We make bowls and feeders for pet-shop chains and assemble them on our own benches. The chains now ask for a slow feeder for cats and small dogs: a robot-shaped treat dispenser, dressed as an astronaut, that the pet has to work for its food.

1. The pet pushes the figure about on hard indoor floors, and dry kibble falls out a little at a time as it moves.
2. It holds 45 g of dry kibble, in pieces up to 11.5 mm across.
3. Left lying on its face or back, it comes upright by itself, empty or full.
4. The owner fills it with one hand, with no more than 10 N of thumb effort. A nosing pet must not get it open.
5. The owner can set how freely the food falls, down to shut, without tools or loose inserts.
6. It withstands a pull of 70 N on any projecting part that a pet can get its teeth round, a pinch of 70 N across the head, a 50 N paw on the head, and a fall of 0.8 m from a table.
7. No fastener or small part may come within the pet's reach.
8. It is rinsed in warm water. Nothing may rust, and water must run out again.
9. It fits a carton of 155 x 90 x 125 mm inside and weighs no more than 300 g, so that a cat can move it.
10. The chains order their own colours. Body and accents must change colour separately, without new tools.
11. We need 100,000 a year, put together with hand drivers and simple nests.
12. The cost aim is 3.20 euros each, assembled, without tooling.

Processes and suppliers are yours to propose.

# The design

## What the brief comes to

Two needs pull against each other. The owner pours food in at the top, but a full figure must still right itself. The other loads are 70 N pulls and pinches, a 50 N paw, and a fall that brings about 2.5 J (0.313 kg full x 9.81 x 0.8 m).

## A body hung between two wheels

| Layout | Within the carton | Verdict |
|---|---|---|
| Round-bottomed tumbler | 90 mm base | Rocks on the spot, so the pet needn't follow it |
| Four-wheeled cart | half wheelbase about 30 mm, centre of mass about 50 mm up | Tips at about 30 degrees and stays down |
| Motor-driven robot | motor, cells, switch, sealed housing | Too much for 3.20 euros, and warm water gets at it |
| Weighted body swinging between two wheels | 80 mm wheels | Travels, nods and rights itself by gravity |

I take the last. There is no motor, cable or hose. The belly is a ball of 75 mm, which clears the floor by 2.5 mm.

## Food above, weight below

Food in the belly would sit lower, but the axle crosses that room and kibble would jam on it. So the helmet is the hopper. A V-shaped trough with 50-degree sides leads down to a port in front. Its bottom runs almost level, so food moves forward only when the body nods.

The ballast pays for this. Moments about the axle, with the body lying at 90 degrees:

- Ballast: 119 g x 26 mm = 3,090 g mm, righting.
- Other swinging pieces: about 990 against (estimate).
- Kibble: 45 g x 35 mm = 1,580 against.
- Left over: about 520 g mm.
- Bearing friction: (199 + 45) g x 0.3 x 2.5 mm = 180 g mm.

Die-cast zinc in the same room weighs 100 g. That loses about 490 g mm, and the full toy stays down. Brass would do better but costs several times as much. The cost aim settles on steel: a disc of 44 x 13.8 mm whose domed underside follows the belly.

## Wheels that turn separately

One solid axle would lock the wheels together, and the toy couldn't turn on the spot. Two separate stubs solve that but tilt. The floor pushes up 13 mm outside each flank's bearing, which leaves about 15 N mm after the wheel's own weight. Across a bearing 3.9 mm long that makes a pair of 3.8 N forces, where the body alone puts 1.2 N. Friction would rise about sixfold, past the 520 g mm available.

So both 5 mm stubs run 14 mm deep in one brass sleeve, which takes the tilting moment. At worst one wheel carries the whole 50 N paw: 50 N x 13 mm = 650 N mm. That is 53 MPa in the stub (12.3 mm³) and 27 MPa in the sleeve (24 mm³).

A flange on each stub lies behind a fork of the rear shell. A 70 N pull on the wheel presses on about 20 mm², or 3.5 MPa.

Each wheel is two hollow shells, parted at the widest diameter and welded, so no open back collects hair. Left and right use the same pieces.

## A visor that a thumb opens and a nose doesn't

The visor slides up inside the helmet by 65 degrees, so there is no lid to bite off. Its latch tongue is 1.1 mm thick and about 9 mm long to the barb, and flexes 0.9 mm: 1.5 x 1.1 x 0.9 / 9.2² = 1.8% strain at every refill. Polycarbonate takes that; acrylic would soon crack. I estimate 7 to 9 N at the tab. A second tongue holds the visor open.

## One dial for flow

Loose nozzles are ruled out. A dial with one open tube turns 75 degrees each way in front of the port, in clicks of 15. The opening goes from about 15 mm through 12, 9, 5 and 2 to shut. The first click takes 3.4 mm, so an opening of 12.5 would shrink to 9 and stop the largest kibble. A port of 15.6 and a tube of 15.1 leave (15.6 + 15.1) / 2 - 3.4 = 12 mm. At 75 degrees their centres stand 2 x 13 x sin 37.5° = 15.8 mm apart, more than the 15.4 at which they would still meet. Its screw and washer sit inside the body.

## Arms and ears against teeth

Each arm is keyed in a socket and held by a screw from inside. The screw enters by 8.2 mm, about 5.6 of it full thread: 70 / (π x 2.6 x 5.6) = 1.5 MPa in shear. Each ear disc has two lugs behind the shells against a pull (70 N / 42 mm² = 1.7 MPa in shear) and rests on three ledges against a pinch.

## Pieces and processes

At 100,000 a year moulds pay for themselves. ABS holds thread-forming screws and welds well; polypropylene is cheaper but would creep more round the pressed axles.

| Piece | Material | Process and what it asks |
|---|---|---|
| Front and rear shell | ABS | Injection moulded, parted on the seam, belly walls 2.2; a slide forms the rear one's grooved brow band |
| Ear discs, helmet liner | ABS | Injection moulded, gated where hidden |
| Visor | PC | Injection moulded in a polished cavity |
| Arms, dial | ABS | Injection moulded along arm and tubes |
| Wheel shells | ABS | Injection moulded along the axle, walls mostly 1.5, ultrasonic weld |
| Stub axles | Stainless steel 304 | Cold headed, knurled |
| Axle sleeve | Brass C260 | Sawn tube, tumbled |
| Ballast | Cold-heading steel C10C | Cold headed, zinc plated |

Bought: seven 2.6 x 10 thread-forming screws, two M5 nylon washers, one large M2.5 washer, and a foam pad that keeps the ballast from rattling.

## Assembly and service

I order the wheels finished from the moulder, each with its washer and stub pressed in and its shells welded. The rear shell lies on its back in a nest. The liner goes in, then the visor with both ears on its pivots, the ballast with its pad, and the wheels joined by the sleeve. The front shell, already fitted with arms and dial, closes it. Four screws go in from the rear. Undoing them opens the body; the welded wheels stay shut.

## Check

| Need | Verdict |
|---|---|
| Food falls as it is pushed | To be tested; several large pieces may bridge at the port, which is only 15 / 11.5 = 1.3 of them wide. If they do, port and tube must be widened, and the dial must then turn further to shut |
| 45 g | Missed with light kibble: an estimated 84 mL holds 45 g at 0.54 g/mL, but about 38 g of a light one. The helmet must grow by about 16 mL (84 x 45 / 38 = 99.5 mL) and the ballast with it, and the righting moment be worked out again: brimful of the denser kibble (99.5 x 0.54 = 54 g), today's ballast would have only 3,090 - 990 - 54 x 35 = 210 g mm left against 190 of friction |
| 11.5 mm pieces | Met singly: narrowest bore about 15, and about 13.8 from the trough's floor to the top of the port |
| Rights itself | To be tested; estimated 520 g mm against 180 when full |
| Thumb effort, nose-proof | To be tested; 7 to 9 N estimated |
| Adjustable flow | Met: 11.5 mm pieces pass fully open and at the first click, which leaves 12 mm; smaller kibble has up to five open settings. The last click shuts the port |
| 70 N pull and pinch | To be tested; stresses above are low, but the axle press fit, lug bending, dial and visor tab need proof |
| 50 N paw | Axles met: 53 MPa in the stub, where annealed 304 yields at about 205, and 27 in the sleeve, where hard-drawn brass yields at over 300; helmet wall to be tested |
| 0.8 m fall | To be tested |
| Fasteners and small parts out of reach | Fasteners met: body screws lie over 30 mm down wells less than 7 wide, the rest inside. Arms, ears and dial depend on the pull test |
| Warm rinse | Metals are stainless, brass or plated; the life of the ballast's zinc and draining through two slots to be tested |
| Carton | Met: 138 x 80 x 112 in 155 x 90 x 125 |
| 300 g | Met as drawn, with 32 g to spare for the larger helmet and ballast: 119 ballast + 69 wheels and axles + 67 shells and fittings + 13 visor and dial = 268 g. That is 9% above my nominal 246 g, the price of righting a full toy and of guarding it against a fall |
| Colours | Met: body, wheels and trim are separate mouldings |
| Hand assembly | Met: one screw size, one nest. The wheels need a press and an ultrasonic welder, so they come finished from the moulder, and his price belongs in the 3.20 euros. Whether your benches manage 100,000 a year isn't shown; the time per toy has to be worked out |
| 3.20 euros | Not costed; served by gravity instead of a drive, steel ballast and common wheel pieces. Suppliers' prices and bench time must be added up before release |

Trade-offs that I accept: the trough can only be rinsed through visor and outlet, not brushed. Deep carpet will touch the belly. At the dial's last two clicks the open tube uncovers one end of the stop key's pocket, and crumbs that settle there must be rinsed out. 
One point stays open. Tipped onto a wheel's outer face, the toy can stay there, resting on the central bulge and the shoulder. The brief names only face and back, so I have to ask you whether it must rise from its side too; the bulge would then have to stand out further, by an estimated 12 mm on each side when full. The carton leaves only (155 - 138) / 2 = 8.5 mm, so the tread would have to become narrower too.

## Helmet and ballast are still too small

The model that follows still has the 84 mL hopper and the 119 g ballast, and I don't release it for tooling until both have grown.

design.py (build123d, millimetres) builds the pieces and their assembly, and ends with product, the parts list, where each made piece names the folder of its shop programs. Its other words: bodies: what moves as one, the first standing still; joins: how the copies of a body hold; joints: a tree, each at 0 in the pose drawn; holds_by: the pair that keeps a setting, or hand, or load; stops: copies that meet at the end of a range; followers: pushed along until they touch; rolls: how it runs on the floor; rocks: how it rocks; order: each copy with the way it comes from, and how far; show: about six seconds of the product at work; along: threaded on before the wire is fixed; limbs: a latch, tab or flap that bends as part of its piece; carries: the load of its use; yearly: how many are made in a year; spec: the ratings, loads, sizes and flows of such a product. Part 1 of 2:

FILE: design.py
"""Astronaut treat dispenser: a weighted body that swings between two studded wheels and drops kibble from its belly dial."""
import functools
import math

from build123d import *


# Nothing is driven and nothing is electric: the pet pushes, and the ballast below the axle rights the body.
# Body pieces are drawn about the middle of the axle, helmet pieces about the middle of the helmet. X is the axle, -Y the front.
WALL = 2.2
DRAFT = 0.75
SLOPE = math.tan(math.radians(DRAFT))
GAP = 0.1  # between mouldings that nest
RUN = 0.3  # between mouldings that pass each other
RIB, ROOT_R = 1.3, 0.6  # thickness of ribs, radius of inside corners

# Wheels
WHEEL_R, WHEEL_WALL = 40.0, 1.5
WEB_X, SEAM_X, RIM_X, TIP_X = 31.9, 41.5, 60.3, 69.0
RIM_R = 29.8
SIDEWALL = [(WEB_X, 21.0), (33.0, 28.5), (35.5, 34.6), (38.3, 38.4), (SEAM_X, WHEEL_R)]  # (x, radius)
TREAD = [(SEAM_X, WHEEL_R), (47.0, 39.3), (52.5, 37.1), (57.0, 33.7), (RIM_X, RIM_R)]
BULGE = [(RIM_X, RIM_R), (60.6, 24.5), (62.7, 18.3), (65.6, 12.0), (68.0, 6.3), (TIP_X, 0.0)]
SIDEWALL_IN = [(WEB_X + WHEEL_WALL, 20.8), (34.5, 28.1), (36.8, 33.8), (39.3, 37.0), (SEAM_X, 37.8)]
TREAD_IN = [(SEAM_X, 37.8), (46.7, 37.4), (51.8, 35.8), (56.0, 32.6), (RIM_X - WHEEL_WALL, 29.3)]
BULGE_IN = [(RIM_X - WHEEL_WALL, 29.3), (59.1, 24.2), (61.3, 17.7), (64.2, 11.4), (66.6, 5.8), (TIP_X - WHEEL_WALL, 0.0)]
STUDS, STUD_R, STUD_CIRCLE, STUD_X = 15, 4.2, 34.9, 54.7
STUD_PHASE = 7.0
STEP_R, STEP_H = 38.95, 1.6  # the welded step joint
DIRECTOR_W, DIRECTOR_H = 0.6, 0.35  # energy director on the step
WELD_FALL = 0.25  # the halves are drawn resting on the director; the weld melts it and shuts this gap in the tread
HUB_R, HUB_END, HUB_GRIP, HUB_LEAD = 4.5, 45.0, 0.06, 3.5
HUB_FACE, HUB_RING_R = 31.7, 5.5  # a raised ring keeps the wheel off the flank at its worst camber
WHEEL_RIBS = 6

# Axles. Both stubs run in one sleeve, which takes their tilting moment: each flank's bearing carries half the body and no more.
AXLE_D, AXLE_START, AXLE_END = 5.0, 10.0, 43.0  # pressed until its end meets the floor of the hub's bore
FLANGE_D, FLANGE_T, END_PLAY = 8.5, 1.5, 0.3
KNURL_FROM = 33.0  # the knurl that bites into the hub is drawn plain
AXLE_SLEEVE_D, AXLE_SLEEVE_WALL, AXLE_SLEEVE_L = 7.0, 0.95, 48.0  # hard-drawn tube, thick enough to stay straight when the toy is dropped on its wheels
BEARING_D = 5.2
SADDLE_HALF, SADDLE_T, SADDLE_L, SADDLE_LEAD = 6.0, 1.7, 4.0, 0.8  # a fork inside each rear flank lengthens the bearing and bridges the seam
THRUST_WASHER = (5.3, 10.0, 1.0)  # bore, outside, thickness of an M5 nylon washer

# Belly
BELLY_R, FLANK_X = 37.5, 30.5
LIP_T, LIP_H, LIP_TOP, LIP_LEAD = 0.95, 1.8, 17.0, 0.2  # locating lip between the shells, and the lead-in of its rebate
DRAIN_X, DRAIN_W, DRAIN_L = 5.5, 3.0, 1.5  # two slots in the seam let washing water out from under the ballast
ARM_X, ARM_Z, ARM_ROOT, ARM_TIP = 23.4, 20.6, -16.0, -36.0
ARM_ROOT_R, ARM_TIP_R = 4.4, 3.8
ARM_KEY_W, ARM_KEY_L, ARM_KEY_R = 2.4, 5.5, 2.7  # a key in each socket keeps the arm from turning on its screw
SHOULDER_X, SHOULDER_Z, SHOULDER_R, ELBOW_Y, ELBOW_R = 25.2, 23.2, 4.6, -11.5, 4.2

# Helmet
HEAD_Z, HELMET_R = 42.0, 28.4
HELMET_IN = 26.9
BROW_TILT, BROW_FRONT, BROW_BACK, BROW_R = 16.0, -1.9, 5.6, 29.4
GROOVES, GROOVE_W, GROOVE_DEPTH = (0.8, 3.3), 1.7, 0.55
EAR_R, EAR_X, EAR_WALL, EAR_CHAMFER = 12.0, 29.3, 2.0, 0.8
PAD_X = (24.5, 26.3)  # faces of the pad between ear disc and brow band
LUG_R, LUG_T = 14.6, 2.4  # two lugs behind the shells hold each ear disc against a pull
FRONT_LUG, REAR_LUG = (-11.5, -4.6), (-9.5, 1.0)  # their lower and upper edges; the rear one's are square to the brow band
LEDGE_R, LEDGE_X, FRONT_LEDGE = 9.7, 26.0, (-3.6, -0.6)  # three ledges under its rim hold it against a pinch
COLLAR_R, COLLAR_TOP, COLLAR_TILT, COLLAR_FOOT = 29.6, 1.7, 8.0, -8.5
NECK_Z, NECK_BLEND = 28.3, 1.5
CLASP_W, CLASP_PROUD, PRONG_H = 13.4, 1.3, 2.0
LINER_IN, LINER_FOOT = 25.8, -10.5  # the bowl behind the dark brim

# Visor
VISOR_R, VISOR_T, VISOR_FOOT = 25.0, 1.5, -4.0
VISOR_LIP, VISOR_LIP_TOP, VISOR_LIP_X = 1.1, 0.2, 22.0
VISOR_OPEN = 65.0
TAB_W, TAB_T, TAB_Z, TAB_Y = 7.8, 1.9, -1.7, -30.8
NAIL_H, NAIL_L = 0.8, 3.0  # gap for a fingernail under the tab's tip
THUMB_R, THUMB_H, THUMB_PITCH, THUMB_ROWS = 1.1, 0.6, 3.2, ((2.3, 5), (5.1, 4), (7.9, 5))  # raised dots by which a thumb slides it up: (height, dots)
PIVOT_D, PIVOT_END, CHEEK_X, CHEEK_R = 3.0, 27.1, 23.4, 10.5
SOCKET_D, SOCKET_X = 3.2, 23.9
FOOT_RIB_W, FOOT_RIB_SHIFT = 4.5, 5.5  # a crescent rib inside its foot keeps a nose from pushing the latch off its catch
TONGUE_W, TONGUE_T, TONGUE_END = 8.0, 1.1, -15.0  # latch behind the collar
BARB_W, BARB_R, CATCH_BITE = 6.0, 26.3, 0.9
CATCH_ANGLE, CATCH_RAMP, LEAD_IN = 29.5, 55.0, 9.0  # degrees: below the pivots, of the holding faces, round the pivots; about 7 N at the tab opens it
STAY_W, STAY_L, STAY_T, STAY_SLOT = 3.0, 8.0, 1.05, 1.0  # a tongue in its crown clicks behind a bump in the liner and holds it open
STAY_R, STAY_BITE, STAY_CREST = 25.6, 0.45, 0.6  # about 2 N at the tab shuts it again

# Belly dial
DIAL_R, DIAL_Y, DIAL_T = 24.3, -28.3, 2.2
DISH_R, DISH_Y = 45.0, -66.6  # radius and centre of the dished face
RING_R = 18.3
GRIP_R, GRIP_ANGLE = 20.6, 17.0
TUBE_CIRCLE, TUBE_BORE, TUBE_Y = 13.0, 15.2, -30.0
TUBE_MOUTH_R, TUBE_WAIST_R, TUBE_FOOT_R = 8.9, 9.7, 10.1
DOME_R, DOME_Y = 4.3, -23.2
VANE_W, VANE_R, VANE_Y, VANE_BEVEL = 1.8, 4.8, -29.2, 1.0
DIAL_TURN, CLICKS = 75.0, 5  # each way from the top, its open tube leaves the port: 15, 12, 9, 5, 2 and 0 wide
PORT_D, PORT_WALL_T, DIAL_GAP = 15.6, 2.0, 0.2
SPIGOT_R, SPIGOT_END, SLEEVE_R, DIAL_PLAY = 2.9, -10.5, 4.6, 0.1
KEY_R, KEY_ANGLE, KEY_END = 9.0, 40.0, -17.2  # stop key at the root of the spigot, for 1.5 N m
KEY_CORE_R, KEY_CORE_AT, WAY_WALL = 1.0, 6.5, 1.8
CLICK_CIRCLE, CLICK_ANGLE = 18.4, 210.0
PIP_R, PIP_BITE, PIP_RAMP = 0.4, 1.1, 50.0  # about 0.14 N m moves the dial to its next click
SPRING_W, SPRING_L, SPRING_TIP, SPRING_SLOT = 6.0, 17.0, 2.4, 1.0
SPRING_ROOT_R = 0.75  # both slots end in a round eye, so that the tongue's root has no notch
DIAL_WASHER = (2.7, 8.0, 0.8)  # bore, outside, thickness of a DIN 9021 M2.5 washer

# Screws
SCREW_D, SCREW_L, SCREW_HEAD_D, SCREW_HEAD_H = 2.6, 10.0, 4.9, 2.16
PILOT_D, PILOT_DEPTH, CLEAR_D, WELL_D = 2.1, 11.0, 2.9, 5.5
SCREWS = [(side * x, z) for x, z in ((21.0, 13.0), (22.0, -16.0)) for side in (1, -1)]
BOSS_R, BOSS_Y, POST_R, SEAT_T = 2.8, -11.0, 4.0, 1.8

# Food trough. Each shell carries half of it, from the neck down to the port; screws, axles, click spring and ballast lie outside it.
TROUGH_Z, TROUGH_R, TROUGH_SLOPE = 6.8, 10.0, 50.0  # its round bottom and the slope of its sides
TROUGH_T, TROUGH_LAP, TROUGH_DRAFT = 1.2, 1.15, 0.55  # the halves butt at the seam, and a lip of the front one laps under the joint

# Ballast. Its underside follows the belly, so that it rights the body with trough and helmet full.
BALLAST_D, BALLAST_H, BALLAST_DOME, BALLAST_EDGE = 44.0, 13.8, 34.5, 1.5
BALLAST_Y = 1.0  # behind the axle, against the weight of dial, visor and arms
CRADLE_X, CRADLE_TOP, CRADLE_PLAY = 9.0, -12.0, 0.2  # two ribs of each shell reach under and over it
GUTTER = 4.0  # the ribs stop this far short of the seam, so that water runs to the drains
CUSHION, CUSHION_SQUEEZE = (25.0, 12.0, 4.0), 1.2  # foam, at its free size; the ribs squeeze it as the shells close

FAR = 120.0  # beyond any piece
PORT_WALL = (DISH_R + DIAL_T + DIAL_GAP, DISH_R + DIAL_T + DIAL_GAP + PORT_WALL_T)  # radii of its front and back
LINER_R = HELMET_IN - GAP
BROW = Plane((0, 0, 0), x_dir=(1, 0, 0), z_dir=(0, math.cos(math.radians(BROW_TILT)), math.sin(math.radians(BROW_TILT))))
BALLAST_TOP = BALLAST_H - BALLAST_DOME
SADDLE_X = FLANK_X - WALL - SADDLE_T
UP = (Align.CENTER, Align.CENTER, Align.MIN)


def polar(radius, degrees):
    return radius * math.cos(math.radians(degrees)), radius * math.sin(math.radians(degrees))


def leg(hypotenuse, other):
    return math.sqrt(hypotenuse**2 - other**2)


def brow_y(z):
    """Where the front face of the brow band lies at height z above the middle of the helmet."""
    return BROW_FRONT / math.cos(math.radians(BROW_TILT)) - z * math.tan(math.radians(BROW_TILT))


def brow_z(height, y):
    """The height at y of a line that runs square to the brow band, so far above the middle of the helmet."""
    return height / math.cos(math.radians(BROW_TILT)) + y * math.tan(math.radians(BROW_TILT))


def dish_y(radius, r):
    """Where a ball of that radius about the dish's centre lies, r from the dial's axis."""
    return DISH_Y + leg(radius, r)


PIP_X, PIP_Z = polar(CLICK_CIRCLE, CLICK_ANGLE)
TUBES = [polar(TUBE_CIRCLE, 90 + k * 120) for k in range(3)]  # the first is open
CATCH_R = BARB_R - CATCH_BITE
BARB_ANGLE = CATCH_ANGLE + math.degrees(CATCH_BITE / math.tan(math.radians(CATCH_RAMP)) / BARB_R)
WAY_START, WAY_SWEEP = 270 - DIAL_TURN - KEY_ANGLE / 2, 2 * DIAL_TURN + KEY_ANGLE  # the pocket that the dial's stop key moves in


def ball(radius, centre=(0, 0, 0), rotation=(0, 0, 0)):
    with BuildPart() as body:
        with Locations(centre):
            Sphere(radius, rotation=rotation)
    return body.part


def spindle(profile, x=0.0, z=0.0):
    """A round body along Y through (x, z), from its (radius, y) corners."""
    with BuildPart() as body:
        with BuildSketch(Plane.XY.offset(z)):
            corners = [(0, profile[0][1]), *profile, (0, profile[-1][1])]
            with BuildLine():
                Polyline([(x + r, y) for r, y in corners], close=True)
            make_face()
        revolve(axis=Axis((x, 0, z), (0, 1, 0)))
    return body.part


def rod(radius, x0, x1, y=0.0, z=0.0):
    """A cylinder along X."""
    with BuildPart() as body:
        with BuildSketch(Plane.YZ.offset(x0)):
            with Locations((y, z)):
                Circle(radius)
        extrude(amount=x1 - x0)
    return body.part


def prism(corners, x0=-FAR, x1=FAR):
    """A side outline of (y, z) corners, drawn along X."""
    with BuildPart() as body:
        with BuildSketch(Plane.YZ.offset(x0)):
            with BuildLine():
                Polyline(corners, close=True)
            make_face()
        extrude(amount=x1 - x0, dir=(1, 0, 0))
    return body.part


def block(x0, x1, z0, z1, y0, y1, taper=0.0):
    """A rectangle at y0 drawn along Y to y1; a negative taper widens it."""
    with BuildPart() as body:
        with BuildSketch(Plane.XZ.offset(-y0)):
            with Locations(((x0 + x1) / 2, (z0 + z1) / 2)):
                Rectangle(abs(x1 - x0), abs(z1 - z0))
        extrude(amount=y0 - y1, taper=taper)
    return body.part


def sector(profile, start, sweep):
    """Part of a ring about Y from its (radius, y) corners; angles run from +X toward +Z."""
    with BuildPart() as body:
        with BuildSketch(Plane.XY.rotated((0, -start, 0))):
            with BuildLine():
                Polyline(profile, close=True)
            make_face()
        revolve(axis=Axis((0, 0, 0), (0, -1, 0)), revolution_arc=sweep)
    return body.part


def both(part):
    """A feature and its mirror image on the other flank."""
    return [part, part.mirror(Plane.YZ)]


# ---------------------------------------------------------------- body shells


@functools.cache
def flanks(inset):
    """The room between the two flat flanks, drafted from the shells' seam."""
    x = FLANK_X - inset
    with BuildPart() as body:
        with BuildSketch():
            Polygon((x, 0), (x - FAR * SLOPE, FAR), (FAR * SLOPE - x, FAR), (-x, 0), (FAR * SLOPE - x, -FAR), (x - FAR * SLOPE, -FAR), align=None)
        extrude(amount=FAR, both=True)
    return body.part


@functools.cache
def belly(inset):
    with BuildPart() as body:
        Sphere(BELLY_R - inset)
        add(flanks(inset), mode=Mode.INTERSECT)
    return body.part


@functools.cache
def crown(radius):
    """The room in the back of the helmet: half a ball that runs on forward under the brow band."""
    with BuildPart() as body:
        with BuildSketch():
            with BuildLine():
                CenterArc((0, 0), radius, 0, 90)
                Polyline((radius, 0), (radius + EAR_R * SLOPE, -EAR_R), (0, -EAR_R), (0, radius))
            make_face()
        revolve(axis=Axis.Y)
    return body.part


@functools.cache
def shoulders(inset):
    """The upper arms: on each side a ridge with round ends that runs from the elbow back over the seam."""
    small, large = ELBOW_R - inset, SHOULDER_R - inset
    with BuildPart() as body:
        with BuildSketch(Plane((SHOULDER_X, 0, SHOULDER_Z), x_dir=(-1, 0, 0), z_dir=(0, 0, -1))):
            with BuildLine():
                CenterArc((0, ELBOW_Y), small, -90, 90)
                Line((small, ELBOW_Y), (large, 0))
                CenterArc((0, 0), large, 0, 90)
                Line((0, large), (0, ELBOW_Y - small))
            make_face()
        revolve(axis=Axis((SHOULDER_X, 0, SHOULDER_Z), (0, 1, 0)))
    return both(body.part)


@functools.cache
def front_room():
    """The whole room in the front shell, behind the dished port wall."""
    with BuildPart() as room:
        add(belly(WALL))
        add(ball(PORT_WALL[1], (0, DISH_Y, 0)), mode=Mode.SUBTRACT)
        add(ball(HELMET_IN, (0, 0, HEAD_Z)))
        add(shoulders(WALL))
    return room.part


@functools.cache
def rear_room():
    with BuildPart() as room:
        add(belly(WALL))
        with Locations((0, 0, HEAD_Z)):
            add(crown(HELMET_IN))
        add(shoulders(WALL))
    return room.part


@functools.cache
def rear_side():
    """All that lies behind the seam: it runs up the belly, round the ear discs and along the front of the brow band."""
    r = EAR_R + GAP
    eave = r + EAR_R / 2 * SLOPE
    with BuildPart() as side:
        with BuildSketch(Plane.YZ):
            with BuildLine():
                Polyline((0, HEAD_Z - r), (0, -FAR), (FAR, -FAR), (FAR, HEAD_Z + FAR), (brow_y(FAR), HEAD_Z + FAR), (brow_y(eave), HEAD_Z + eave), (0, HEAD_Z + r))
                CenterArc((0, HEAD_Z), r, -90, 180)
            make_face()
        extrude(amount=FAR, both=True)
    return side.part


def seam_section(inset):
    """The belly's outline at the seam."""
    with BuildSketch() as section:
        Circle(BELLY_R - inset)
        Rectangle(2 * (FLANK_X - inset), FAR, mode=Mode.INTERSECT)
    return section.sketch


def lip_outline(play):
    """The belly's outline inside the outer half of its wall, but for the neck and the bearings."""
    with BuildSketch() as outline:
        add(seam_section(WALL - LIP_T - play))
        with Locations((0, LIP_TOP + play)):
            Rectangle(FAR, FAR, align=(Align.CENTER, Align.MIN), mode=Mode.SUBTRACT)
        Rectangle(FAR, 2 * (SADDLE_HALF + WALL - play), mode=Mode.SUBTRACT)
    return outline.sketch


def seam_lip():
    """The inner half of the wall along the seam, which stands on the rear shell."""
    with BuildPart() as lip:
        with BuildSketch(Plane.XZ):
            add(lip_outline(0))
            add(seam_section(WALL), mode=Mode.SUBTRACT)
        extrude(amount=LIP_H)
    return lip.part


def seam_rebate():
    """The room for that lip in the front shell, with a lead-in."""
    with BuildPart() as rebate:
        with BuildSketch(Plane.XZ):
            add(lip_outline(GAP))
        extrude(amount=LIP_H + 2 * GAP)
        with BuildSketch(Plane.XZ):
            add(lip_outline(GAP + LIP_LEAD))
        extrude(amount=2 * LIP_LEAD, taper=30)
    return rebate.part


def trough_room(depth, length, taper):
    """A V with a round bottom, so far outside the trough's food side, drawn along Y from the seam."""
    with BuildPart() as room:
        with BuildSketch(Plane.XZ):
            with BuildLine():
                bottom = CenterArc((0, TROUGH_Z + TROUGH_R), TROUGH_R + depth, 270 - TROUGH_SLOPE, 2 * TROUGH_SLOPE)
                side = HEAD_Z - 2 * depth
                Polyline(bottom @ 1, bottom @ 1 + (bottom % 1) * side, bottom @ 0 - (bottom % 0) * side, bottom @ 0)
            make_face()
        extrude(amount=-length, taper=taper)
    return room.part


def trough(way, thickness):
    """Half of the food trough, from the seam toward way."""
    with BuildPart() as wall:
        add(trough_room(thickness, way * BELLY_R, -TROUGH_DRAFT))
        add(trough_room(0, way * BELLY_R, TROUGH_DRAFT), mode=Mode.SUBTRACT)
        add(belly(WALL / 2) + ball((HELMET_IN + HELMET_R) / 2, (0, 0, HEAD_Z)), mode=Mode.INTERSECT)
        split(bisect_by=Plane.XY.offset(HEAD_Z - EAR_R - RUN), keep=Keep.BOTTOM)
    return wall.part


def trough_lap():
    """Runs on from the front half of the trough under the rear half."""
    with BuildPart() as lap:
        add(trough_room(TROUGH_T + GAP + TROUGH_LAP, LIP_H, TROUGH_DRAFT))
        add(trough_room(TROUGH_T + GAP, LIP_H, -2 * DRAFT), mode=Mode.SUBTRACT)
        add(belly(WALL + GAP), mode=Mode.INTERSECT)
    return lap.part


def cradle(way):
    """Two ribs, from the seam toward way, that reach under and over the ballast; their ramps squeeze the cushion."""
    half, top = CUSHION[1] / 2, BALLAST_TOP + CRADLE_PLAY
    free, squeezed = BALLAST_TOP + CUSHION[2], BALLAST_TOP + CUSHION[2] - CUSHION_SQUEEZE
    rise = [(0, free), (half / 2, squeezed), (half + RUN, squeezed - GAP), (half + WALL, top + RUN), (BALLAST_D / 2, top), (BELLY_R, top - RUN), (BELLY_R, -FAR), (0, -FAR)]
    with BuildPart() as room:
        with Locations((0, BALLAST_Y, 0)):
            Cylinder(BALLAST_D / 2 + CRADLE_PLAY, FAR)
            Sphere(BALLAST_DOME, mode=Mode.INTERSECT)
        add(block(-FAR, FAR, -FAR, 0, 0, way * GUTTER))
        add(prism([(way * y, z) for y, z in rise]), mode=Mode.INTERSECT)
    with BuildPart() as ribs:
        add(both(block(CRADLE_X - RIB / 2, CRADLE_X + RIB / 2, -BELLY_R, CRADLE_TOP, 0, way * BELLY_R, -DRAFT)))
        add(room.part, mode=Mode.SUBTRACT)
    return ribs.part


def saddle():
    """The fork that reaches past the seam round the stub axle, with a lead-in."""
    r = BEARING_D / 2
    mouth = [(0, r), (SADDLE_LEAD - SADDLE_L, r + GAP / 2), (-SADDLE_L, r + SADDLE_LEAD)]
    with BuildPart() as fork:
        add(block(SADDLE_X, FLANK_X - WALL - GAP, -SADDLE_HALF, SADDLE_HALF, 0, -SADDLE_L, DRAFT))
        add(prism(mouth + [(y, -z) for y, z in reversed(mouth)]), mode=Mode.SUBTRACT)
        add(block(SADDLE_X, BELLY_R, -SADDLE_HALF, SADDLE_HALF, 0, BELLY_R, -DRAFT))
    return fork.part


def ear_ledges(play):
    """The rooms in the left ear's hole where the shells' wall runs on under the disc: at the top and bottom behind the seam, and at the front."""
    r, y0, y1 = LEDGE_R - play, -play, LUG_R
    top = [(y0, r), (y1, r), (y1, y1), (y0, y1)]
    bottom = [(y0, brow_z(-r, y0)), (y1, brow_z(-r, y1)), (y1, -y1), (y0, -y1)]
    low, high = FRONT_LEDGE[0] - play, FRONT_LEDGE[1] + play
    tip = LEDGE_R - 10 * play  # its notch goes right through the disc's wall
    front = [(-tip, low), (-y1, low), (-y1, high), (-tip, high)]
    return [prism(corners, EAR_R, LEDGE_X + play / 2) for corners in (top, bottom, front)]


def helmet_ledges(which):
    return [Pos(0, 0, HEAD_Z) * ledge for room in ear_ledges(0)[which] for ledge in both(room)]


def boss_tie(x, z, y0, y1):
    """A rib from a screw boss outward to the wall."""
    return block(math.hypot(x, z), BELLY_R, -RIB / 2, RIB / 2, y0, y1, -DRAFT).rotate(Axis.Y, -math.degrees(math.atan2(z, x)))


def post_tie(x, z):
    """A rib from a screw post of the rear shell to the left flank, with a gusset toward the post's end."""
    start, flank = BOSS_Y + SEAT_T, FLANK_X - WALL
    with BuildPart() as tie:
        with BuildSketch(Plane.XY.offset(z)):
            Polygon((x, start), (x + POST_R + RUN, start), (flank - RUN, -LIP_H), (flank + RUN, RUN - LIP_H), (flank + RUN, RUN), (BELLY_R, RUN), (BELLY_R, BELLY_R), (x, BELLY_R), align=None)
        extrude(amount=WALL, both=True)
        add(block(x, BELLY_R, z - RIB / 2, z + RIB / 2, BOSS_Y, BELLY_R, -DRAFT), mode=Mode.INTERSECT)
    return tie.part


def torso(head):
    """The belly and what stands on it, turned about Z with a blend at the neck."""
    with BuildPart() as body:
        with BuildSketch(Plane.XZ) as section:
            Circle(BELLY_R)
            add(head)
            split(bisect_by=Plane.YZ)
            fillet(section.vertices().sort_by_distance((leg(BELLY_R, NECK_Z), NECK_Z, 0))[0], NECK_BLEND)
        revolve(axis=Axis.Z)
        add(flanks(0), mode=Mode.INTERSECT)
    return body.part


def collar_section(proud):
    """A zone of a ball on a cone that runs into the belly."""
    neck, foot = Vector(leg(BELLY_R, NECK_Z) + proud, NECK_Z), Vector(leg(COLLAR_R, COLLAR_FOOT) + proud, HEAD_Z + COLLAR_FOOT)
    buried, top = neck * 2 - foot, Vector(leg(COLLAR_R, COLLAR_FOOT) + proud, HEAD_Z - COLLAR_FOOT)
    with BuildSketch() as section:
        with BuildLine():
            ThreePointArc(foot, (COLLAR_R + proud, HEAD_Z), top)
            Polyline(top, (0, top.Y), (0, buried.Y), buried, foot)
        make_face()
    return section.sketch


def above_collar(top):
    """The collar's top falls toward the front."""
    fall = FAR * math.tan(math.radians(COLLAR_TILT))
    return prism([(-FAR, HEAD_Z + top - fall), (FAR, HEAD_Z + top + fall), (FAR, FAR), (-FAR, FAR)])


@functools.cache
def dial_seat():
    """The round recess that the dial turns in."""
    with BuildPart() as seat:
        add(spindle([(DIAL_R + RUN, 0), (DIAL_R + RUN, -FAR)]))
        add(ball(PORT_WALL[0], (0, DISH_Y, 0)), mode=Mode.INTERSECT)
    return seat.part


def port():
    """The way from the trough through the wall behind the dial."""
    with BuildPart() as way:
        add(spindle([(PORT_D / 2 - GAP, BOSS_Y), (PORT_D / 2 + GAP, DIAL_Y)], *TUBES[0]))
        add(ball(PORT_WALL[1] + GAP, (0, DISH_Y, 0)), mode=Mode.INTERSECT)
    return way.part


def clasp_hollow(grow):
    """Cores out the clasp from behind."""
    half = CLASP_W / 2 - WALL + grow
    with BuildPart() as hollow:
        add(ball(HELMET_IN + CLASP_PROUD + grow, (0, 0, HEAD_Z)))
        add(block(-half, half, HEAD_Z + COLLAR_FOOT + RUN - grow, HEAD_Z + VISOR_FOOT + grow, -EAR_R, -FAR), mode=Mode.INTERSECT)
    return hollow.part


def latch_point(radius, degrees):
    """(y, z) about the visor's pivots, so many degrees below straight ahead."""
    return Vector(polar(radius, 180 + degrees))


def holding_face(share):
    """A point of the ramp on which barb and catch meet: 0 at the catch's crest, 1 at the barb's."""
    return latch_point(CATCH_R, CATCH_ANGLE) * (1 - share) + latch_point(BARB_R, BARB_ANGLE) * share


def click_cone(degrees):
    """The pip on the port wall's spring, or a notch for it in the back of the dial; it stands square to the dish."""
    x, z = polar(CLICK_CIRCLE, degrees)
    normal = Vector(x, leg(DISH_R + DIAL_T, CLICK_CIRCLE), z).normalized()
    height = PIP_BITE + DIAL_GAP + RUN
    with BuildPart() as cone:
        with Locations(Plane(Vector(0, DISH_Y, 0) + normal * (DISH_R + DIAL_T - PIP_BITE), z_dir=normal)):
            Cone(PIP_R, PIP_R + height / math.tan(math.radians(PIP_RAMP)), height, align=UP)
    return cone.part


def make_front_shell():
    notch = TAB_W / 2 + RUN
    with BuildPart() as inside:
        add(cradle(-1))
        for x, z in SCREWS:
            add(spindle([(BOSS_R, BOSS_Y), (BOSS_R + BELLY_R * SLOPE, BOSS_Y - BELLY_R)], x, z))
            add(boss_tie(x, z, BOSS_Y - 1, -BELLY_R))
        add(both(spindle([(ARM_ROOT_R + SEAT_T - GAP, ARM_ROOT + SEAT_T), (ARM_ROOT_R + SEAT_T + RUN, ARM_TIP)], ARM_X, ARM_Z)))
        add(belly(WALL / 2), mode=Mode.INTERSECT)
        add(trough(-1, TROUGH_T + GAP + TROUGH_LAP))
        sleeve = SPIGOT_END - DIAL_PLAY, dish_y(PORT_WALL[0], SLEEVE_R) + 1
        add(spindle([(SLEEVE_R, sleeve[0]), (SLEEVE_R + 2 * GAP, sleeve[1])]))
        add(block(-SPIGOT_R, SPIGOT_R, 0, TROUGH_Z - TROUGH_T / 2, *sleeve, -DRAFT))
        rim, back, root = KEY_R + RUN + WAY_WALL, KEY_END + RUN + WAY_WALL, dish_y(PORT_WALL[0], KEY_R)
        add(sector([(1, back), (rim - RUN, back), (rim, root), (1, root)], WAY_START - KEY_ANGLE / 3, WAY_SWEEP + KEY_ANGLE * 2 / 3))
    with BuildPart() as catch:  # for the visor's latch
        corners = [holding_face(2.3), holding_face(0), latch_point(CATCH_R, CATCH_ANGLE - 1), latch_point(HELMET_IN + RUN, CATCH_ANGLE - 1 - LEAD_IN), latch_point(HELMET_R, CATCH_ANGLE)]
        with Locations((0, 0, HEAD_Z)):
            add(prism(corners, -TONGUE_W / 2, TONGUE_W / 2))
        add(ball(HELMET_IN + RUN, (0, 0, HEAD_Z)), mode=Mode.INTERSECT)
    with BuildPart() as clasp:
        with BuildSketch(Plane.XZ):
            add(collar_section(CLASP_PROUD))
        revolve(axis=Axis.Z)
        add(above_collar(COLLAR_TOP + PRONG_H), mode=Mode.SUBTRACT)
        add(block(-CLASP_W / 2, CLASP_W / 2, 0, FAR, -COLLAR_R - CLASP_PROUD - 1, -EAR_R, -DRAFT), mode=Mode.INTERSECT)
    with BuildPart() as shell:
        add(torso(collar_section(0)))
        add(above_collar(COLLAR_TOP), mode=Mode.SUBTRACT)
        add(clasp.part)
        add(shoulders(0))
        add(both(spindle([(ARM_ROOT_R, ARM_ROOT), (ARM_ROOT_R - ARM_ROOT * SLOPE, 0)], ARM_X, ARM_Z)))
        add(rear_side(), mode=Mode.SUBTRACT)
        add(rod(EAR_R + GAP, -FAR, FAR, 0, HEAD_Z) - helmet_ledges(slice(2, 3)), mode=Mode.SUBTRACT)
        add(block(-notch, notch, HEAD_Z + TAB_Z - TAB_T / 2, FAR / 2, -VISOR_R, -BELLY_R, -DRAFT), mode=Mode.SUBTRACT)
        add(front_room(), mode=Mode.SUBTRACT)
        add(clasp_hollow(0), mode=Mode.SUBTRACT)
        add(seam_rebate(), mode=Mode.SUBTRACT)
        add(inside.part)
        add(catch.part)
        add(trough_lap())
        add(rod(BEARING_D / 2, -FAR, FAR), mode=Mode.SUBTRACT)
        # Dial seat, with a land round its mouth
        add(dial_seat(), mode=Mode.SUBTRACT)
        add(spindle([(FAR, DIAL_Y + RUN), (FAR, -FAR)]) & spindle([(DIAL_R + WALL, 0), (DIAL_R + WALL, -FAR)]), mode=Mode.SUBTRACT)
        # Behind the dial: the port, the spigot's bore, the way of the stop key and a springy tongue with the click pip
        add(port(), mode=Mode.SUBTRACT)
        add(spindle([(SPIGOT_R + GAP, SPIGOT_END), (SPIGOT_R + GAP + (SPIGOT_END - DIAL_Y) * SLOPE, DIAL_Y)]), mode=Mode.SUBTRACT)
        add(sector([(1, KEY_END + RUN), (KEY_R + RUN, KEY_END + RUN), (KEY_R + 2 * RUN, DIAL_Y), (1, DIAL_Y)], WAY_START, WAY_SWEEP), mode=Mode.SUBTRACT)
        with BuildSketch(Plane.XZ.offset(-KEY_END)):
            with Locations((PIP_X, PIP_Z + SPRING_L)):
                Rectangle(SPRING_W + 2 * SPRING_SLOT, SPRING_L + SPRING_TIP + SPRING_SLOT, align=(Align.CENTER, Align.MAX))
                Rectangle(SPRING_W, SPRING_L + SPRING_TIP, align=(Align.CENTER, Align.MAX), mode=Mode.SUBTRACT)
                with GridLocations(SPRING_W + 2 * SPRING_ROOT_R, 0, 2, 1):
                    Circle(SPRING_ROOT_R)
        extrude(amount=KEY_END - DIAL_Y, mode=Mode.SUBTRACT)
        add(click_cone(CLICK_ANGLE))
        # Arm sockets
        add(both(spindle([(ARM_ROOT_R + GAP, ARM_ROOT), (ARM_ROOT_R + GAP + (ARM_ROOT - ARM_TIP) * SLOPE, ARM_TIP)], ARM_X, ARM_Z)), mode=Mode.SUBTRACT)
        add(both(Pos(ARM_X, ARM_ROOT, ARM_Z) * arm_key(0)))
        add(both(spindle([(WELL_D / 2 + GAP, -WALL), (WELL_D / 2 - GAP, ARM_ROOT + SEAT_T), (CLEAR_D / 2, ARM_ROOT + SEAT_T), (CLEAR_D / 2, ARM_ROOT - 1)], ARM_X, ARM_Z)), mode=Mode.SUBTRACT)
        for x, z in SCREWS:
            add(pilot(x, z, BOSS_Y, BOSS_Y - PILOT_DEPTH), mode=Mode.SUBTRACT)
    return shell.part


def arm_key(play):
    """The key in the bottom of an arm's socket, or with play its keyway in the arm; along -Y from the root."""
    half = ARM_KEY_W / 2 + play
    return block(-half, half, -ARM_ROOT_R - 1, play - ARM_KEY_R, RUN, -ARM_KEY_L - 3 * play, 2 * DRAFT)


def pilot(x, z, mouth, end):
    """The cored hole for a thread-forming screw, with its lead-in."""
    return spindle([(SCREW_D / 2 + GAP, mouth), (PILOT_D / 2, mouth - 0.5), (PILOT_D / 2 - (mouth - end) * SLOPE * 2 / 3, end)], x, z)


def brow_band():
    """The arch over the visor, with its two grooves."""
    groove_r = (GROOVE_W**2 / 4 + GROOVE_DEPTH**2) / (2 * GROOVE_DEPTH)
    frame = Plane((0, 0, HEAD_Z), x_dir=(1, 0, 0), z_dir=BROW.y_dir * -1)
    with BuildPart() as band:
        with BuildSketch(frame) as section:
            Polygon((0, BROW_FRONT - 1), (BROW_R, BROW_FRONT - 1), (BROW_R, BROW_BACK), (0, BROW_BACK), align=None)
            fillet(section.vertices().group_by(Axis.X)[-1].sort_by(Axis.Y)[-1], 0.7)
            with Locations([(BROW_R - GROOVE_DEPTH + groove_r, along) for along in GROOVES]):
                Circle(groove_r, mode=Mode.SUBTRACT)
        revolve(axis=Axis(frame.origin, BROW.z_dir * -1), revolution_arc=180)
        add(block(-FAR, FAR, HEAD_Z + EAR_R / 2, FAR, -FAR, FAR), mode=Mode.INTERSECT)
    return band.part


def drains():
    return both(block(DRAIN_X - DRAIN_W / 2, DRAIN_X + DRAIN_W / 2, -BELLY_R - 1, WALL + 1 - BELLY_R, DRAIN_L, -LIP_H - 1, -2 * DRAFT))


def make_rear_shell():
    with BuildPart() as inside:
        add(cradle(1))
        add(both(saddle()))
        for x, z in SCREWS:
            add(spindle([(POST_R - RUN, BOSS_Y), (POST_R, BOSS_Y + RUN), (POST_R + (BELLY_R - BOSS_Y) * SLOPE, BELLY_R)], x, z))
        for x, z in SCREWS[::2]:
            add(both(post_tie(x, z)))
        add(belly(WALL / 2), mode=Mode.INTERSECT)
        add(trough(1, TROUGH_T))
    with BuildSketch() as helmet:
        with Locations((0, HEAD_Z)):
            Circle(HELMET_R)
    with BuildPart() as shell:
        add(torso(helmet.sketch))
        add(brow_band())
        add(shoulders(0))
        add(rear_side() + helmet_ledges(slice(0, 2)), mode=Mode.INTERSECT)
        add(rear_room(), mode=Mode.SUBTRACT)
        add(inside.part)
        add(seam_lip())
        add(drains(), mode=Mode.SUBTRACT)
        add(rod(BEARING_D / 2, -FAR, FAR), mode=Mode.SUBTRACT)
        for x, z in SCREWS:  # screw wells
            seat = BOSS_Y + SEAT_T
            add(spindle([(CLEAR_D / 2, BOSS_Y - 1), (CLEAR_D / 2, seat), (WELL_D / 2, seat), (WELL_D / 2 + (BELLY_R - seat) * SLOPE, BELLY_R)], x, z), mode=Mode.SUBTRACT)
    return shell.part


def make_arm():
    """Along -Y from its root."""
    length = ARM_ROOT - ARM_TIP
    with BuildPart() as arm:
        with BuildSketch():
            with BuildLine():
                Polyline((ARM_TIP_R, ARM_TIP_R - length), (ARM_ROOT_R, -RUN), (ARM_ROOT_R - RUN, 0), (0, 0), (0, -length))
                CenterArc((0, ARM_TIP_R - length), ARM_TIP_R, -90, 90)
            make_face()
        revolve(axis=Axis.Y)
        add(pilot(0, 0, 0, 3 - length), mode=Mode.SUBTRACT)
        add(arm_key(GAP), mode=Mode.SUBTRACT)
    return arm.part


# ---------------------------------------------------------------- helmet


def ear_pad(x0, x1):
    """Fills the corner between the ear disc and the end of the brow band, and keys the disc."""
    top, foot = EAR_R + GAP / 2, EAR_R - 2.2
    return prism([(-1, top), (brow_y(top), top), (brow_y(foot), foot), (-1, EAR_R - 1)], x0, x1)


def make_left_ear_disc():
    with BuildPart() as lugs:
        with BuildSketch():
            Circle(LINER_R)
            Circle(LINER_R - LUG_T, mode=Mode.SUBTRACT)
            with Locations((0, EAR_R - EAR_WALL + RUN)):
                Rectangle(FAR, LUG_R - EAR_R + EAR_WALL - RUN, align=Align.MIN, mode=Mode.INTERSECT)
        revolve(axis=Axis.X)
        add(block(0, FAR, *REAR_LUG, 0, FAR).rotate(Axis.X, BROW_TILT) + block(0, FAR, *FRONT_LUG, -1, -FAR), mode=Mode.INTERSECT)
    start, floor = CHEEK_X - WALL, EAR_X - EAR_WALL
    lean = (EAR_X - start) * SLOPE
    with BuildPart() as ear:
        with BuildSketch() as section:
            Polygon((start, EAR_R - EAR_WALL + lean), (floor, EAR_R - EAR_WALL), (floor, 0), (EAR_X, 0), (EAR_X, EAR_R - lean - EAR_CHAMFER), (EAR_X - EAR_CHAMFER, EAR_R - lean), (start, EAR_R), align=None)
            fillet(section.vertices().sort_by_distance((floor, EAR_R - EAR_WALL, 0))[0], ROOT_R)
            Circle(LINER_IN, mode=Mode.SUBTRACT)
        revolve(axis=Axis.X)
        add(ear_ledges(GAP), mode=Mode.SUBTRACT)
        add(block(EAR_R, LEDGE_X + GAP / 2, EAR_R / 2, LEDGE_R, 0, LEDGE_R / 2), mode=Mode.SUBTRACT)  # blunts the wall's end at the top notch
        add(lugs.part)
        add(ear_pad(*PAD_X))
        with BuildSketch():  # socket for the visor's pivot
            bore, mouth = SOCKET_D / 2, SOCKET_X
            Polygon((floor, bore), (floor, bore + RIB + GAP), (mouth, bore + RIB), (mouth, bore + RUN), (mouth + RUN, bore), align=None)
        revolve(axis=Axis.X)
        fillet(ear.edges().sort_by_distance((floor, bore + RIB + GAP, 0))[0], ROOT_R)
    return ear.part


def make_right_ear_disc():
    with BuildPart() as ear:
        add(make_left_ear_disc().mirror(Plane.YZ))
    return ear.part


def make_helmet_liner():
    """The dark bowl in the helmet; its thick rim is the brim under the brow band. Drawn with Z square to that rim."""
    with BuildPart() as liner:
        add(BROW.to_local_coords(crown(LINER_R)))
        add(ball(LINER_IN), mode=Mode.SUBTRACT)
        split(bisect_by=Plane.XY.offset(BROW_FRONT))
        foot = prism([(-FAR, 0), (EAR_R - 4, 0), (EAR_R - 4, LINER_FOOT), (FAR, LINER_FOOT), (FAR, -FAR), (-FAR, -FAR)])
        add(BROW.to_local_coords(foot), mode=Mode.SUBTRACT)
        with BuildSketch(Plane.YZ):  # notches for the ear discs and their rear lugs
            Circle(LUG_R + GAP)
            with Locations((-sum(REAR_LUG) / 2, 0)):
                Rectangle(REAR_LUG[1] - REAR_LUG[0] + GAP, FAR, align=(Align.CENTER, Align.MIN), mode=Mode.INTERSECT)
            Circle(EAR_R + GAP)
            Rectangle(2 * (EAR_R + GAP), EAR_R, align=(Align.CENTER, Align.MAX))
        extrude(amount=FAR, both=True, mode=Mode.SUBTRACT)
        # The bump that the open visor's stay clicks behind
        crest, back = STAY_R - STAY_BITE, LINER_IN + RUN
        hold = 90 - VISOR_OPEN + math.degrees((STAY_CREST + STAY_BITE + GAP) / crest)
        bump = [polar(back, hold - math.degrees((back - crest) / back)), polar(crest, hold), polar(crest, hold + 1), polar(back, hold + 1 + LEAD_IN / 2)]
        add(BROW.to_local_coords(prism(bump, -STAY_W / 2, STAY_W / 2)))
    return liner.part


@functools.cache
def globe(inset):
    """The visor's ball, its ends flattened to cheeks that lie behind the ear discs."""
    radius, r = VISOR_R - inset, CHEEK_R * (VISOR_R - inset) / VISOR_R
    x = leg(radius, r)
    with BuildPart() as body:
        with BuildSketch():
            with BuildLine():
                Polyline((x, r), (CHEEK_X - inset, 0), (inset - CHEEK_X, 0), (-x, r))
                ThreePointArc((-x, r), (0, radius), (x, r))
            make_face()
        revolve(axis=Axis.X)
    return body.part


def above_foot():
    """The visor's lower edge rises toward the pivots by the draft."""
    return block(-FAR, FAR, VISOR_FOOT, FAR, TAB_Y, 0, DRAFT)


def stay_slots(z0, z1):
    """The slots on both sides of the stay in the visor's crown."""
    return both(block(STAY_W / 2, STAY_W / 2 + STAY_SLOT, z0, z1, 0, -STAY_L))


def make_visor():
    with BuildPart() as lip:
        add(ball(VISOR_R + VISOR_LIP))
        add(block(-VISOR_LIP_X, VISOR_LIP_X, -FAR, VISOR_LIP_TOP, 0, -FAR, DRAFT) & above_foot(), mode=Mode.INTERSECT)
    with BuildPart() as tongue:
        add(ball(VISOR_R))
        barb = [holding_face(-2), holding_face(1), latch_point(BARB_R, BARB_ANGLE + 1), latch_point(VISOR_R - TONGUE_T / 2, BARB_ANGLE + 1 + LEAD_IN)]
        add(prism(barb, -BARB_W / 2, BARB_W / 2))
        add(block(-TONGUE_W / 2, TONGUE_W / 2, TONGUE_END, VISOR_FOOT + RUN, 0, -FAR), mode=Mode.INTERSECT)
        add(ball(VISOR_R - TONGUE_T), mode=Mode.SUBTRACT)
    with BuildPart() as tab:
        add(block(-TAB_W / 2, TAB_W / 2, TAB_Z - TAB_T / 2, TAB_Z + TAB_T / 2, -HELMET_IN, TAB_Y, DRAFT))
        under = TAB_Z - TAB_T / 2
        add(prism([(TAB_Y + NAIL_L, under), (TAB_Y, under), (TAB_Y, under + NAIL_H)]), mode=Mode.SUBTRACT)
        fillet(tab.edges().filter_by(lambda e: e.length > TAB_W / 2).group_by(Axis.Y)[0], 0.45)
        add(block(-TAB_W / 2, TAB_W / 2, TAB_Z - TAB_T / 2, TAB_Z + TAB_T / 2, -HELMET_IN, WALL - VISOR_R))
    with BuildPart() as rib:
        add(block(-FAR, FAR, -FAR, VISOR_FOOT + VISOR_T + GAP, TAB_Y, 0, DRAFT) & above_foot())
        add(globe(VISOR_T / 2), mode=Mode.INTERSECT)
        with Locations((0, FOOT_RIB_SHIFT, 0)):
            Cylinder(VISOR_R - VISOR_T - FOOT_RIB_W + FOOT_RIB_SHIFT, FAR, mode=Mode.SUBTRACT)
    with BuildPart() as visor:
        add(globe(0))
        add(above_foot(), mode=Mode.INTERSECT)
        add(lip.part)
        add(tab.part)
        dots = [((k - (count - 1) / 2) * THUMB_PITCH, z) for z, count in THUMB_ROWS for k in range(count)]
        with Locations([(x, -leg(VISOR_R + THUMB_H - THUMB_R, math.hypot(x, z)), z) for x, z in dots]):
            Sphere(THUMB_R, rotation=(0, 0, 90))
        add(globe(VISOR_T), mode=Mode.SUBTRACT)
        add(tongue.part)
        add(rib.part)
        # The latch's root is rounded on both faces
        for radius in (VISOR_R, VISOR_R - TONGUE_T):
            fillet(visor.edges().sort_by_distance((0, -leg(radius, VISOR_FOOT), VISOR_FOOT))[0], ROOT_R)
        with BuildSketch() as pivot:
            root, step, r = CHEEK_X - VISOR_T + RUN, SOCKET_X - RUN, PIVOT_D / 2
            Polygon((root, 0), (PIVOT_END, 0), (PIVOT_END, r - RUN), (PIVOT_END - RUN, r), (step, r), (step, r + RIB), (root, r + RIB), align=None)
            mirror(about=Plane.YZ)
        revolve(axis=Axis.X)
        # The stay, thinned from inside, with its pip
        add(stay_slots(EAR_R, FAR), mode=Mode.SUBTRACT)
        add(block(-STAY_W / 2, STAY_W / 2, EAR_R, FAR, 0, -STAY_L) & ball(VISOR_R - STAY_T, rotation=(0, 90, 0)), mode=Mode.SUBTRACT)
        foot = VISOR_R - RUN
        add(prism([(0, foot), (0, STAY_R), (-STAY_CREST, STAY_R), (foot - STAY_R - STAY_CREST, foot)], -STAY_W / 2, STAY_W / 2))
    return visor.part


# ---------------------------------------------------------------- belly dial


def outlet_tube(x, z):
    """A barrel-shaped nozzle."""
    foot = DISH_Y + DISH_R + 1
    with BuildPart() as tube:
        with BuildSketch(Plane.XY.offset(z)) as section:
            with BuildLine():
                ThreePointArc((x + TUBE_MOUTH_R, TUBE_Y), (x + TUBE_WAIST_R, (2 * TUBE_Y + foot) / 3), (x + TUBE_FOOT_R, foot - WALL))
                Polyline((x + TUBE_FOOT_R, foot - WALL), (x + TUBE_FOOT_R, foot), (x, foot), (x, TUBE_Y), (x + TUBE_MOUTH_R, TUBE_Y))
            make_face()
            fillet(section.vertices().group_by(Axis.Y)[0].sort_by(Axis.X)[-1], 0.4)
        revolve(axis=Axis((x, 0, z), (0, 1, 0)))
    return tube.part


def tube_bore(x, z):
    return spindle([(TUBE_BORE / 2 - GAP, SPIGOT_END + BOSS_Y / 2), (TUBE_BORE / 2 + GAP, TUBE_Y - 1)], x, z)


def make_dial():
    dish = (0, DISH_Y, 0)
    with BuildPart() as nozzles:
        for x, z in TUBES:
            add(outlet_tube(x, z))
            add(tube_bore(x, z), mode=Mode.SUBTRACT)
        for x, z in TUBES[1:]:  # the blind ones hold a dome and three vanes
            add(ball(DOME_R, (x, DOME_Y, z), (0, 0, 90)))
            for k in range(3):
                vane = block(-VANE_W / 2, VANE_W / 2, -TUBE_BORE / 2 - 0.5, -VANE_R, VANE_Y, DOME_Y + WALL, -2 * DRAFT)
                bevel = spindle([(VANE_R + VANE_BEVEL, VANE_Y), (VANE_R - RUN, VANE_Y + VANE_BEVEL + RUN)])
                add(Pos(x, 0, z) * Rot(0, 120 * k, 0) * (vane - bevel))
    with BuildPart() as dial:
        add(spindle([(DIAL_R - RUN, DIAL_Y), (DIAL_R, DIAL_Y + RUN), (DIAL_R, SPIGOT_END)]))
        add(ball(DISH_R, dish), mode=Mode.SUBTRACT)
        ring = dish_y(DISH_R, RING_R)
        add(sector([(RING_R - 0.35, ring - 0.3), (RING_R + 0.35, ring - 0.6), (RING_R, ring + 0.3)], 0, 360), mode=Mode.SUBTRACT)
        for k in range(3):  # finger grips
            back = dish_y(DISH_R + 1, GRIP_R)
            add(sector([(GRIP_R, DIAL_Y), (DIAL_R - 0.5, DIAL_Y), (DIAL_R - 0.5, back), (GRIP_R - 0.8, back)], 30 + 120 * k - GRIP_ANGLE / 2, GRIP_ANGLE))
        add(nozzles.part)
        add(ball(DISH_R + DIAL_T, dish), mode=Mode.INTERSECT)
        add(tube_bore(*TUBES[0]), mode=Mode.SUBTRACT)
        # On its back: hollows under the domes, a notch for each click, the spigot and the stop key
        for x, z in TUBES[1:]:
            hollow = DOME_R - DIAL_T
            add(ball(hollow, (x, DOME_Y, z), (0, 0, 90)), mode=Mode.SUBTRACT)
            add(spindle([(hollow, DOME_Y), (hollow + RUN, KEY_END)], x, z), mode=Mode.SUBTRACT)
        for k in range(-CLICKS, CLICKS + 1):
            add(click_cone(CLICK_ANGLE + k * DIAL_TURN / CLICKS), mode=Mode.SUBTRACT)
        root = DISH_Y + DISH_R + DIAL_T / 2
        add(spindle([(SPIGOT_R + GAP / 2, root), (SPIGOT_R - GAP / 2, SPIGOT_END - RUN), (SPIGOT_R - RUN, SPIGOT_END)]))
        add(sector([(PILOT_D, root), (KEY_R + GAP, dish_y(DISH_R + DIAL_T / 2, KEY_R)), (KEY_R, KEY_END), (PILOT_D, KEY_END)], 270 - KEY_ANGLE / 2, KEY_ANGLE))
        add(spindle([(KEY_CORE_R + GAP, KEY_END), (KEY_CORE_R, dish_y(DISH_R + DIAL_T, KEY_CORE_AT))], 0, -KEY_CORE_AT), mode=Mode.SUBTRACT)
        add(pilot(0, 0, SPIGOT_END, root + RUN), mode=Mode.SUBTRACT)
    return dial.part


# ---------------------------------------------------------------- wheels


def outer_half(tread, bulge):
    with BuildPart() as body:
        with BuildSketch():
            with BuildLine():
                Spline(tread, tangents=((1, -2 * SLOPE), (0.55, -0.85)))
                Spline(bulge, tangents=((-0.08, -1), (0, -1)), tangent_scalars=(1, 1))
                Polyline(bulge[-1], (SEAM_X, 0), tread[0])
            make_face()
        revolve(axis=Axis.X)
    return body.part


def inner_half(sidewall):
    with BuildPart() as body:
        with BuildSketch():
            with BuildLine():
                Spline(sidewall, tangents=((0.12, 1), (1, 4 * SLOPE)))
                Polyline(sidewall[-1], (SEAM_X, 0), (sidewall[0][0], 0), sidewall[0])
            make_face()
        revolve(axis=Axis.X)
    return body.part


def studs(radius):
    """Round-nosed bars along the axle; where they sink into the tread they show as teardrops."""
    with BuildPart() as stud:
        with BuildSketch():
            with BuildLine():
                CenterArc((STUD_X, STUD_CIRCLE), radius, 0, -90)
                root = SEAM_X + STEP_H + 1
                Polyline((STUD_X, STUD_CIRCLE - radius), (root, STUD_CIRCLE - radius - (STUD_X - root) * SLOPE), (root, STUD_CIRCLE), (STUD_X + radius, STUD_CIRCLE))
            make_face()
        revolve(axis=Axis((0, STUD_CIRCLE, 0), (1, 0, 0)))
    return [stud.part.rotate(Axis.X, 90 + k * 360 / STUDS) for k in range(STUDS)]

def make_outer_wheel_shell():
    with BuildPart() as shell:
        add(outer_half(TREAD, BULGE))
        add(studs(STUD_R))
        add(outer_half(TREAD_IN, BULGE_IN), mode=Mode.SUBTRACT)
        add(studs(STUD_R - WHEEL_WALL), mode=Mode.SUBTRACT)
        add(rod(STEP_R, SEAM_X, SEAM_X + STEP_H + DIRECTOR_H), mode=Mode.SUBTRACT)
        split(bisect_by=Plane.YZ.offset(SEAM_X + WELD_FALL))
    return shell.part


def make_inner_wheel_shell():
    floor = WEB_X + WHEEL_WALL
    with BuildPart() as ribs:
        with BuildSketch(Plane.YZ.offset(SEAM_X - 1)):
            with PolarLocations(WHEEL_R / 2 + 1, WHEEL_RIBS):
                Rectangle(WHEEL_R - 2, RIB - 2 * GAP)
        extrude(amount=WEB_X - SEAM_X + 1, taper=-DRAFT)
        add(inner_half([(x - 0.5, r + 0.5) for x, r in SIDEWALL_IN[:-1]] + [(SEAM_X, STEP_R)]), mode=Mode.INTERSECT)
    with BuildPart() as shell:
        add(inner_half(SIDEWALL))
        add(inner_half(SIDEWALL_IN), mode=Mode.SUBTRACT)
        add(ribs.part)
        with BuildSketch():  # hub, and the step with its energy director
            Polygon((HUB_FACE, 0), (HUB_END, 0), (HUB_END, HUB_R), (floor, HUB_R + (HUB_END - floor) * SLOPE), (WEB_X, HUB_RING_R + RUN), (HUB_FACE, HUB_RING_R), align=None)
            step, rim, land = STEP_R - GAP / 2, SIDEWALL_IN[-1][1], SEAM_X + STEP_H
            middle, crest = (rim + step - GAP) / 2, land + DIRECTOR_H
            director = [(land, middle - DIRECTOR_W / 2), (crest, middle - GAP / 2), (crest, middle + GAP / 2), (land, middle + DIRECTOR_W / 2)]
            Polygon((SEAM_X, rim), (land, rim), *director, (land, step - GAP), (SEAM_X, step), align=None)
        revolve(axis=Axis.X)
        with BuildSketch():
            bore = (AXLE_D - HUB_GRIP) / 2
            Polygon((HUB_FACE, 0), (AXLE_END, 0), (AXLE_END, bore), (HUB_FACE + HUB_LEAD, bore), (HUB_FACE + 0.5, AXLE_D / 2), (HUB_FACE, bore + 0.4), align=None)
        revolve(axis=Axis.X, mode=Mode.SUBTRACT)
    return shell.part


FLANGE_END = SADDLE_X - END_PLAY
AXLE_PROFILE = [  # (radius, x)
    (0, AXLE_START), (AXLE_D / 2 - RUN, AXLE_START), (AXLE_D / 2, AXLE_START + RUN), (AXLE_D / 2, FLANGE_END - FLANGE_T),
    (FLANGE_D / 2 - RUN, FLANGE_END - FLANGE_T), (FLANGE_D / 2, FLANGE_END - FLANGE_T + RUN), (FLANGE_D / 2, FLANGE_END - RUN), (FLANGE_D / 2 - RUN, FLANGE_END),
    (AXLE_D / 2, FLANGE_END), (AXLE_D / 2, AXLE_END - 2 * RUN), (AXLE_D / 2 - RUN, AXLE_END), (0, AXLE_END),
]


def make_stub_axle():
    """Its flange lies behind the saddle; the outer end is knurled for the hub."""
    with BuildPart() as axle:
        with BuildSketch():
            with BuildLine():
                Polyline([(x, r) for r, x in AXLE_PROFILE], close=True)
            make_face()
        revolve(axis=Axis.X)
    return axle.part


def make_axle_sleeve():
    """A length of brass tube over both stubs. It turns with them, and slips on them only when the toy turns a corner."""
    with BuildPart() as sleeve:
        with BuildSketch(Plane.YZ):
            Circle(AXLE_SLEEVE_D / 2)
            Circle(AXLE_SLEEVE_D / 2 - AXLE_SLEEVE_WALL, mode=Mode.SUBTRACT)
        extrude(amount=AXLE_SLEEVE_L / 2, both=True)
    return sleeve.part


# ---------------------------------------------------------------- ballast and bought parts


def ballast_section():
    """Half of it, as (radius, z) from the middle of the axle."""
    r = BALLAST_D / 2
    with BuildSketch() as section:
        with BuildLine():
            RadiusArc((r, -leg(BALLAST_DOME, r)), (0, -BALLAST_DOME), BALLAST_DOME)
            Polyline((0, -BALLAST_DOME), (0, BALLAST_TOP), (r, BALLAST_TOP), (r, -leg(BALLAST_DOME, r)))
        make_face()
        fillet(section.vertices().group_by(Axis.X)[-1], BALLAST_EDGE)
    return section.sketch


def make_ballast():
    """A steel slug, upset cold in a dished die."""
    with BuildPart() as slug:
        with BuildSketch(Plane.XZ):
            add(ballast_section())
        revolve(axis=Axis.Z)
    return slug.part


def make_cushion():
    """Takes up the tolerances between the ballast and its ribs, so that it doesn't rattle."""
    with BuildPart() as pad:
        Box(*CUSHION, align=UP)
    return pad.part


def make_screw():
    """Pan head with a cross recess, thread-forming."""
    with BuildPart() as screw:
        with BuildSketch(Plane.XZ):
            r, head = SCREW_D / 2, SCREW_HEAD_D / 2
            Polygon((0, -SCREW_L), (0.25, -SCREW_L), (r, 0.8 * SCREW_D - SCREW_L), (r, 0), (head, 0), (head, 1.25), (1.65, SCREW_HEAD_H), (0, SCREW_HEAD_H), align=None)
        revolve(axis=Axis.Z)
        with BuildSketch(Plane.XY.offset(SCREW_HEAD_H)):
            Rectangle(SCREW_D, 0.6)
            Rectangle(0.6, SCREW_D)
        extrude(amount=-1.2, mode=Mode.SUBTRACT)
    return screw.part


def washer(bore, outside, thickness):
    with BuildPart() as ring:
        Cylinder(outside / 2, thickness, align=UP)
        Cylinder(bore / 2, thickness, align=UP, mode=Mode.SUBTRACT)
    return ring.part


def make_thrust_washer():
    return washer(*THRUST_WASHER)


def make_dial_washer():
    return washer(*DIAL_WASHER)


WHITE, GREY, TURQUOISE = "#f2efeb plastic", "#a8a9af plastic", "#16ceab plastic"
AXLE_AT, HEAD_AT = [0, 0, WHEEL_R], [0, 0, WHEEL_R + HEAD_Z]


def wheel_steps(n, way):
    return {"group": f"wheel {n}", "steps": [
        {"put": [f"Stub axle-{n}"]},
        {"put": [f"Thrust washer-{n}"], "from": [way, 0, 0], "travel": 20},
        {"put": [f"Inner wheel shell-{n}"], "from": [way, 0, 0], "travel": 20},
        {"put": [f"Outer wheel shell-{n}"], "from": [way, 0, 0], "travel": 15},
    ]}


AHEAD, BEHIND = [0, -1, 0], [0, 1, 0]
PULL = 70  # newtons
product = {
    "name": "Astronaut treat dispenser",
    "yearly": 100000,
    "pieces": {
        "Front shell": {"folder": "front_shell", "material": "ABS", "finish": WHITE},
        "Rear shell": {"folder": "rear_shell", "material": "ABS", "finish": WHITE},
        "Left ear disc": {"folder": "left_ear_disc", "material": "ABS", "finish": WHITE},
        "Right ear disc": {"folder": "right_ear_disc", "material": "ABS", "finish": WHITE},
        "Helmet liner": {"folder": "helmet_liner", "material": "ABS", "finish": "#1b1a18 plastic"},
        "Visor": {"folder": "visor", "material": "PC", "finish": "#2b2824 plastic"},
        "Arm": {"folder": "arm", "material": "ABS", "finish": GREY},
        "Dial": {"folder": "dial", "material": "ABS", "finish": GREY},
        "Outer wheel shell": {"folder": "outer_wheel_shell", "material": "ABS", "finish": TURQUOISE},
        "Inner wheel shell": {"folder": "inner_wheel_shell", "material": "ABS", "finish": TURQUOISE},
        "Stub axle": {"folder": "stub_axle", "material": "stainless steel 304", "finish": "stainless steel"},
        "Axle sleeve": {"folder": "axle_sleeve", "material": "brass C260", "finish": "brass"},
        "Ballast": {"folder": "ballast", "material": "cold-heading steel C10C", "finish": "zinc steel"},
        "Cushion": {"bought": "self-adhesive closed-cell EVA foam pad 25 x 12 x 4", "material": "foam", "finish": "black rubber", "grams": 0.12},
        "Thrust washer": {"bought": "NYLON M5"},
        "Dial washer": {"bought": "DIN 9021 large washer M2.5, stainless A2", "material": "stainless steel 304", "finish": "stainless steel", "grams": 0.28},
        "Screw": {"bought": "TAPPING 2.6x10", "material": "stainless steel 304", "finish": "stainless steel"},
    },
    "bodies": {
        "body": ["Front shell-1", "Rear shell-1"],
        "left wheel": ["Outer wheel shell-1", "Inner wheel shell-1", "Stub axle-1", "Thrust washer-1", "Axle sleeve-1"],
        "right wheel": ["Outer wheel shell-2", "Inner wheel shell-2", "Stub axle-2", "Thrust washer-2"],
        "visor": ["Visor-1"],
        "dial": ["Dial-1", "Dial washer-1", "Screw-7"],
    },
    "joins": [
        *[[f"Outer wheel shell-{n}", f"Inner wheel shell-{n}", "weld"] for n in (1, 2)],  # ultrasonic, with a ring horn on the inner sidewall, 4 from the step
        *[[f"Stub axle-{n}", f"Inner wheel shell-{n}", "press"] for n in (1, 2)],  # over the knurl, to the floor of the bore
        ["Cushion-1", "Ballast-1", "glue"],  # no glue is added: it sticks by its own adhesive back
    ],
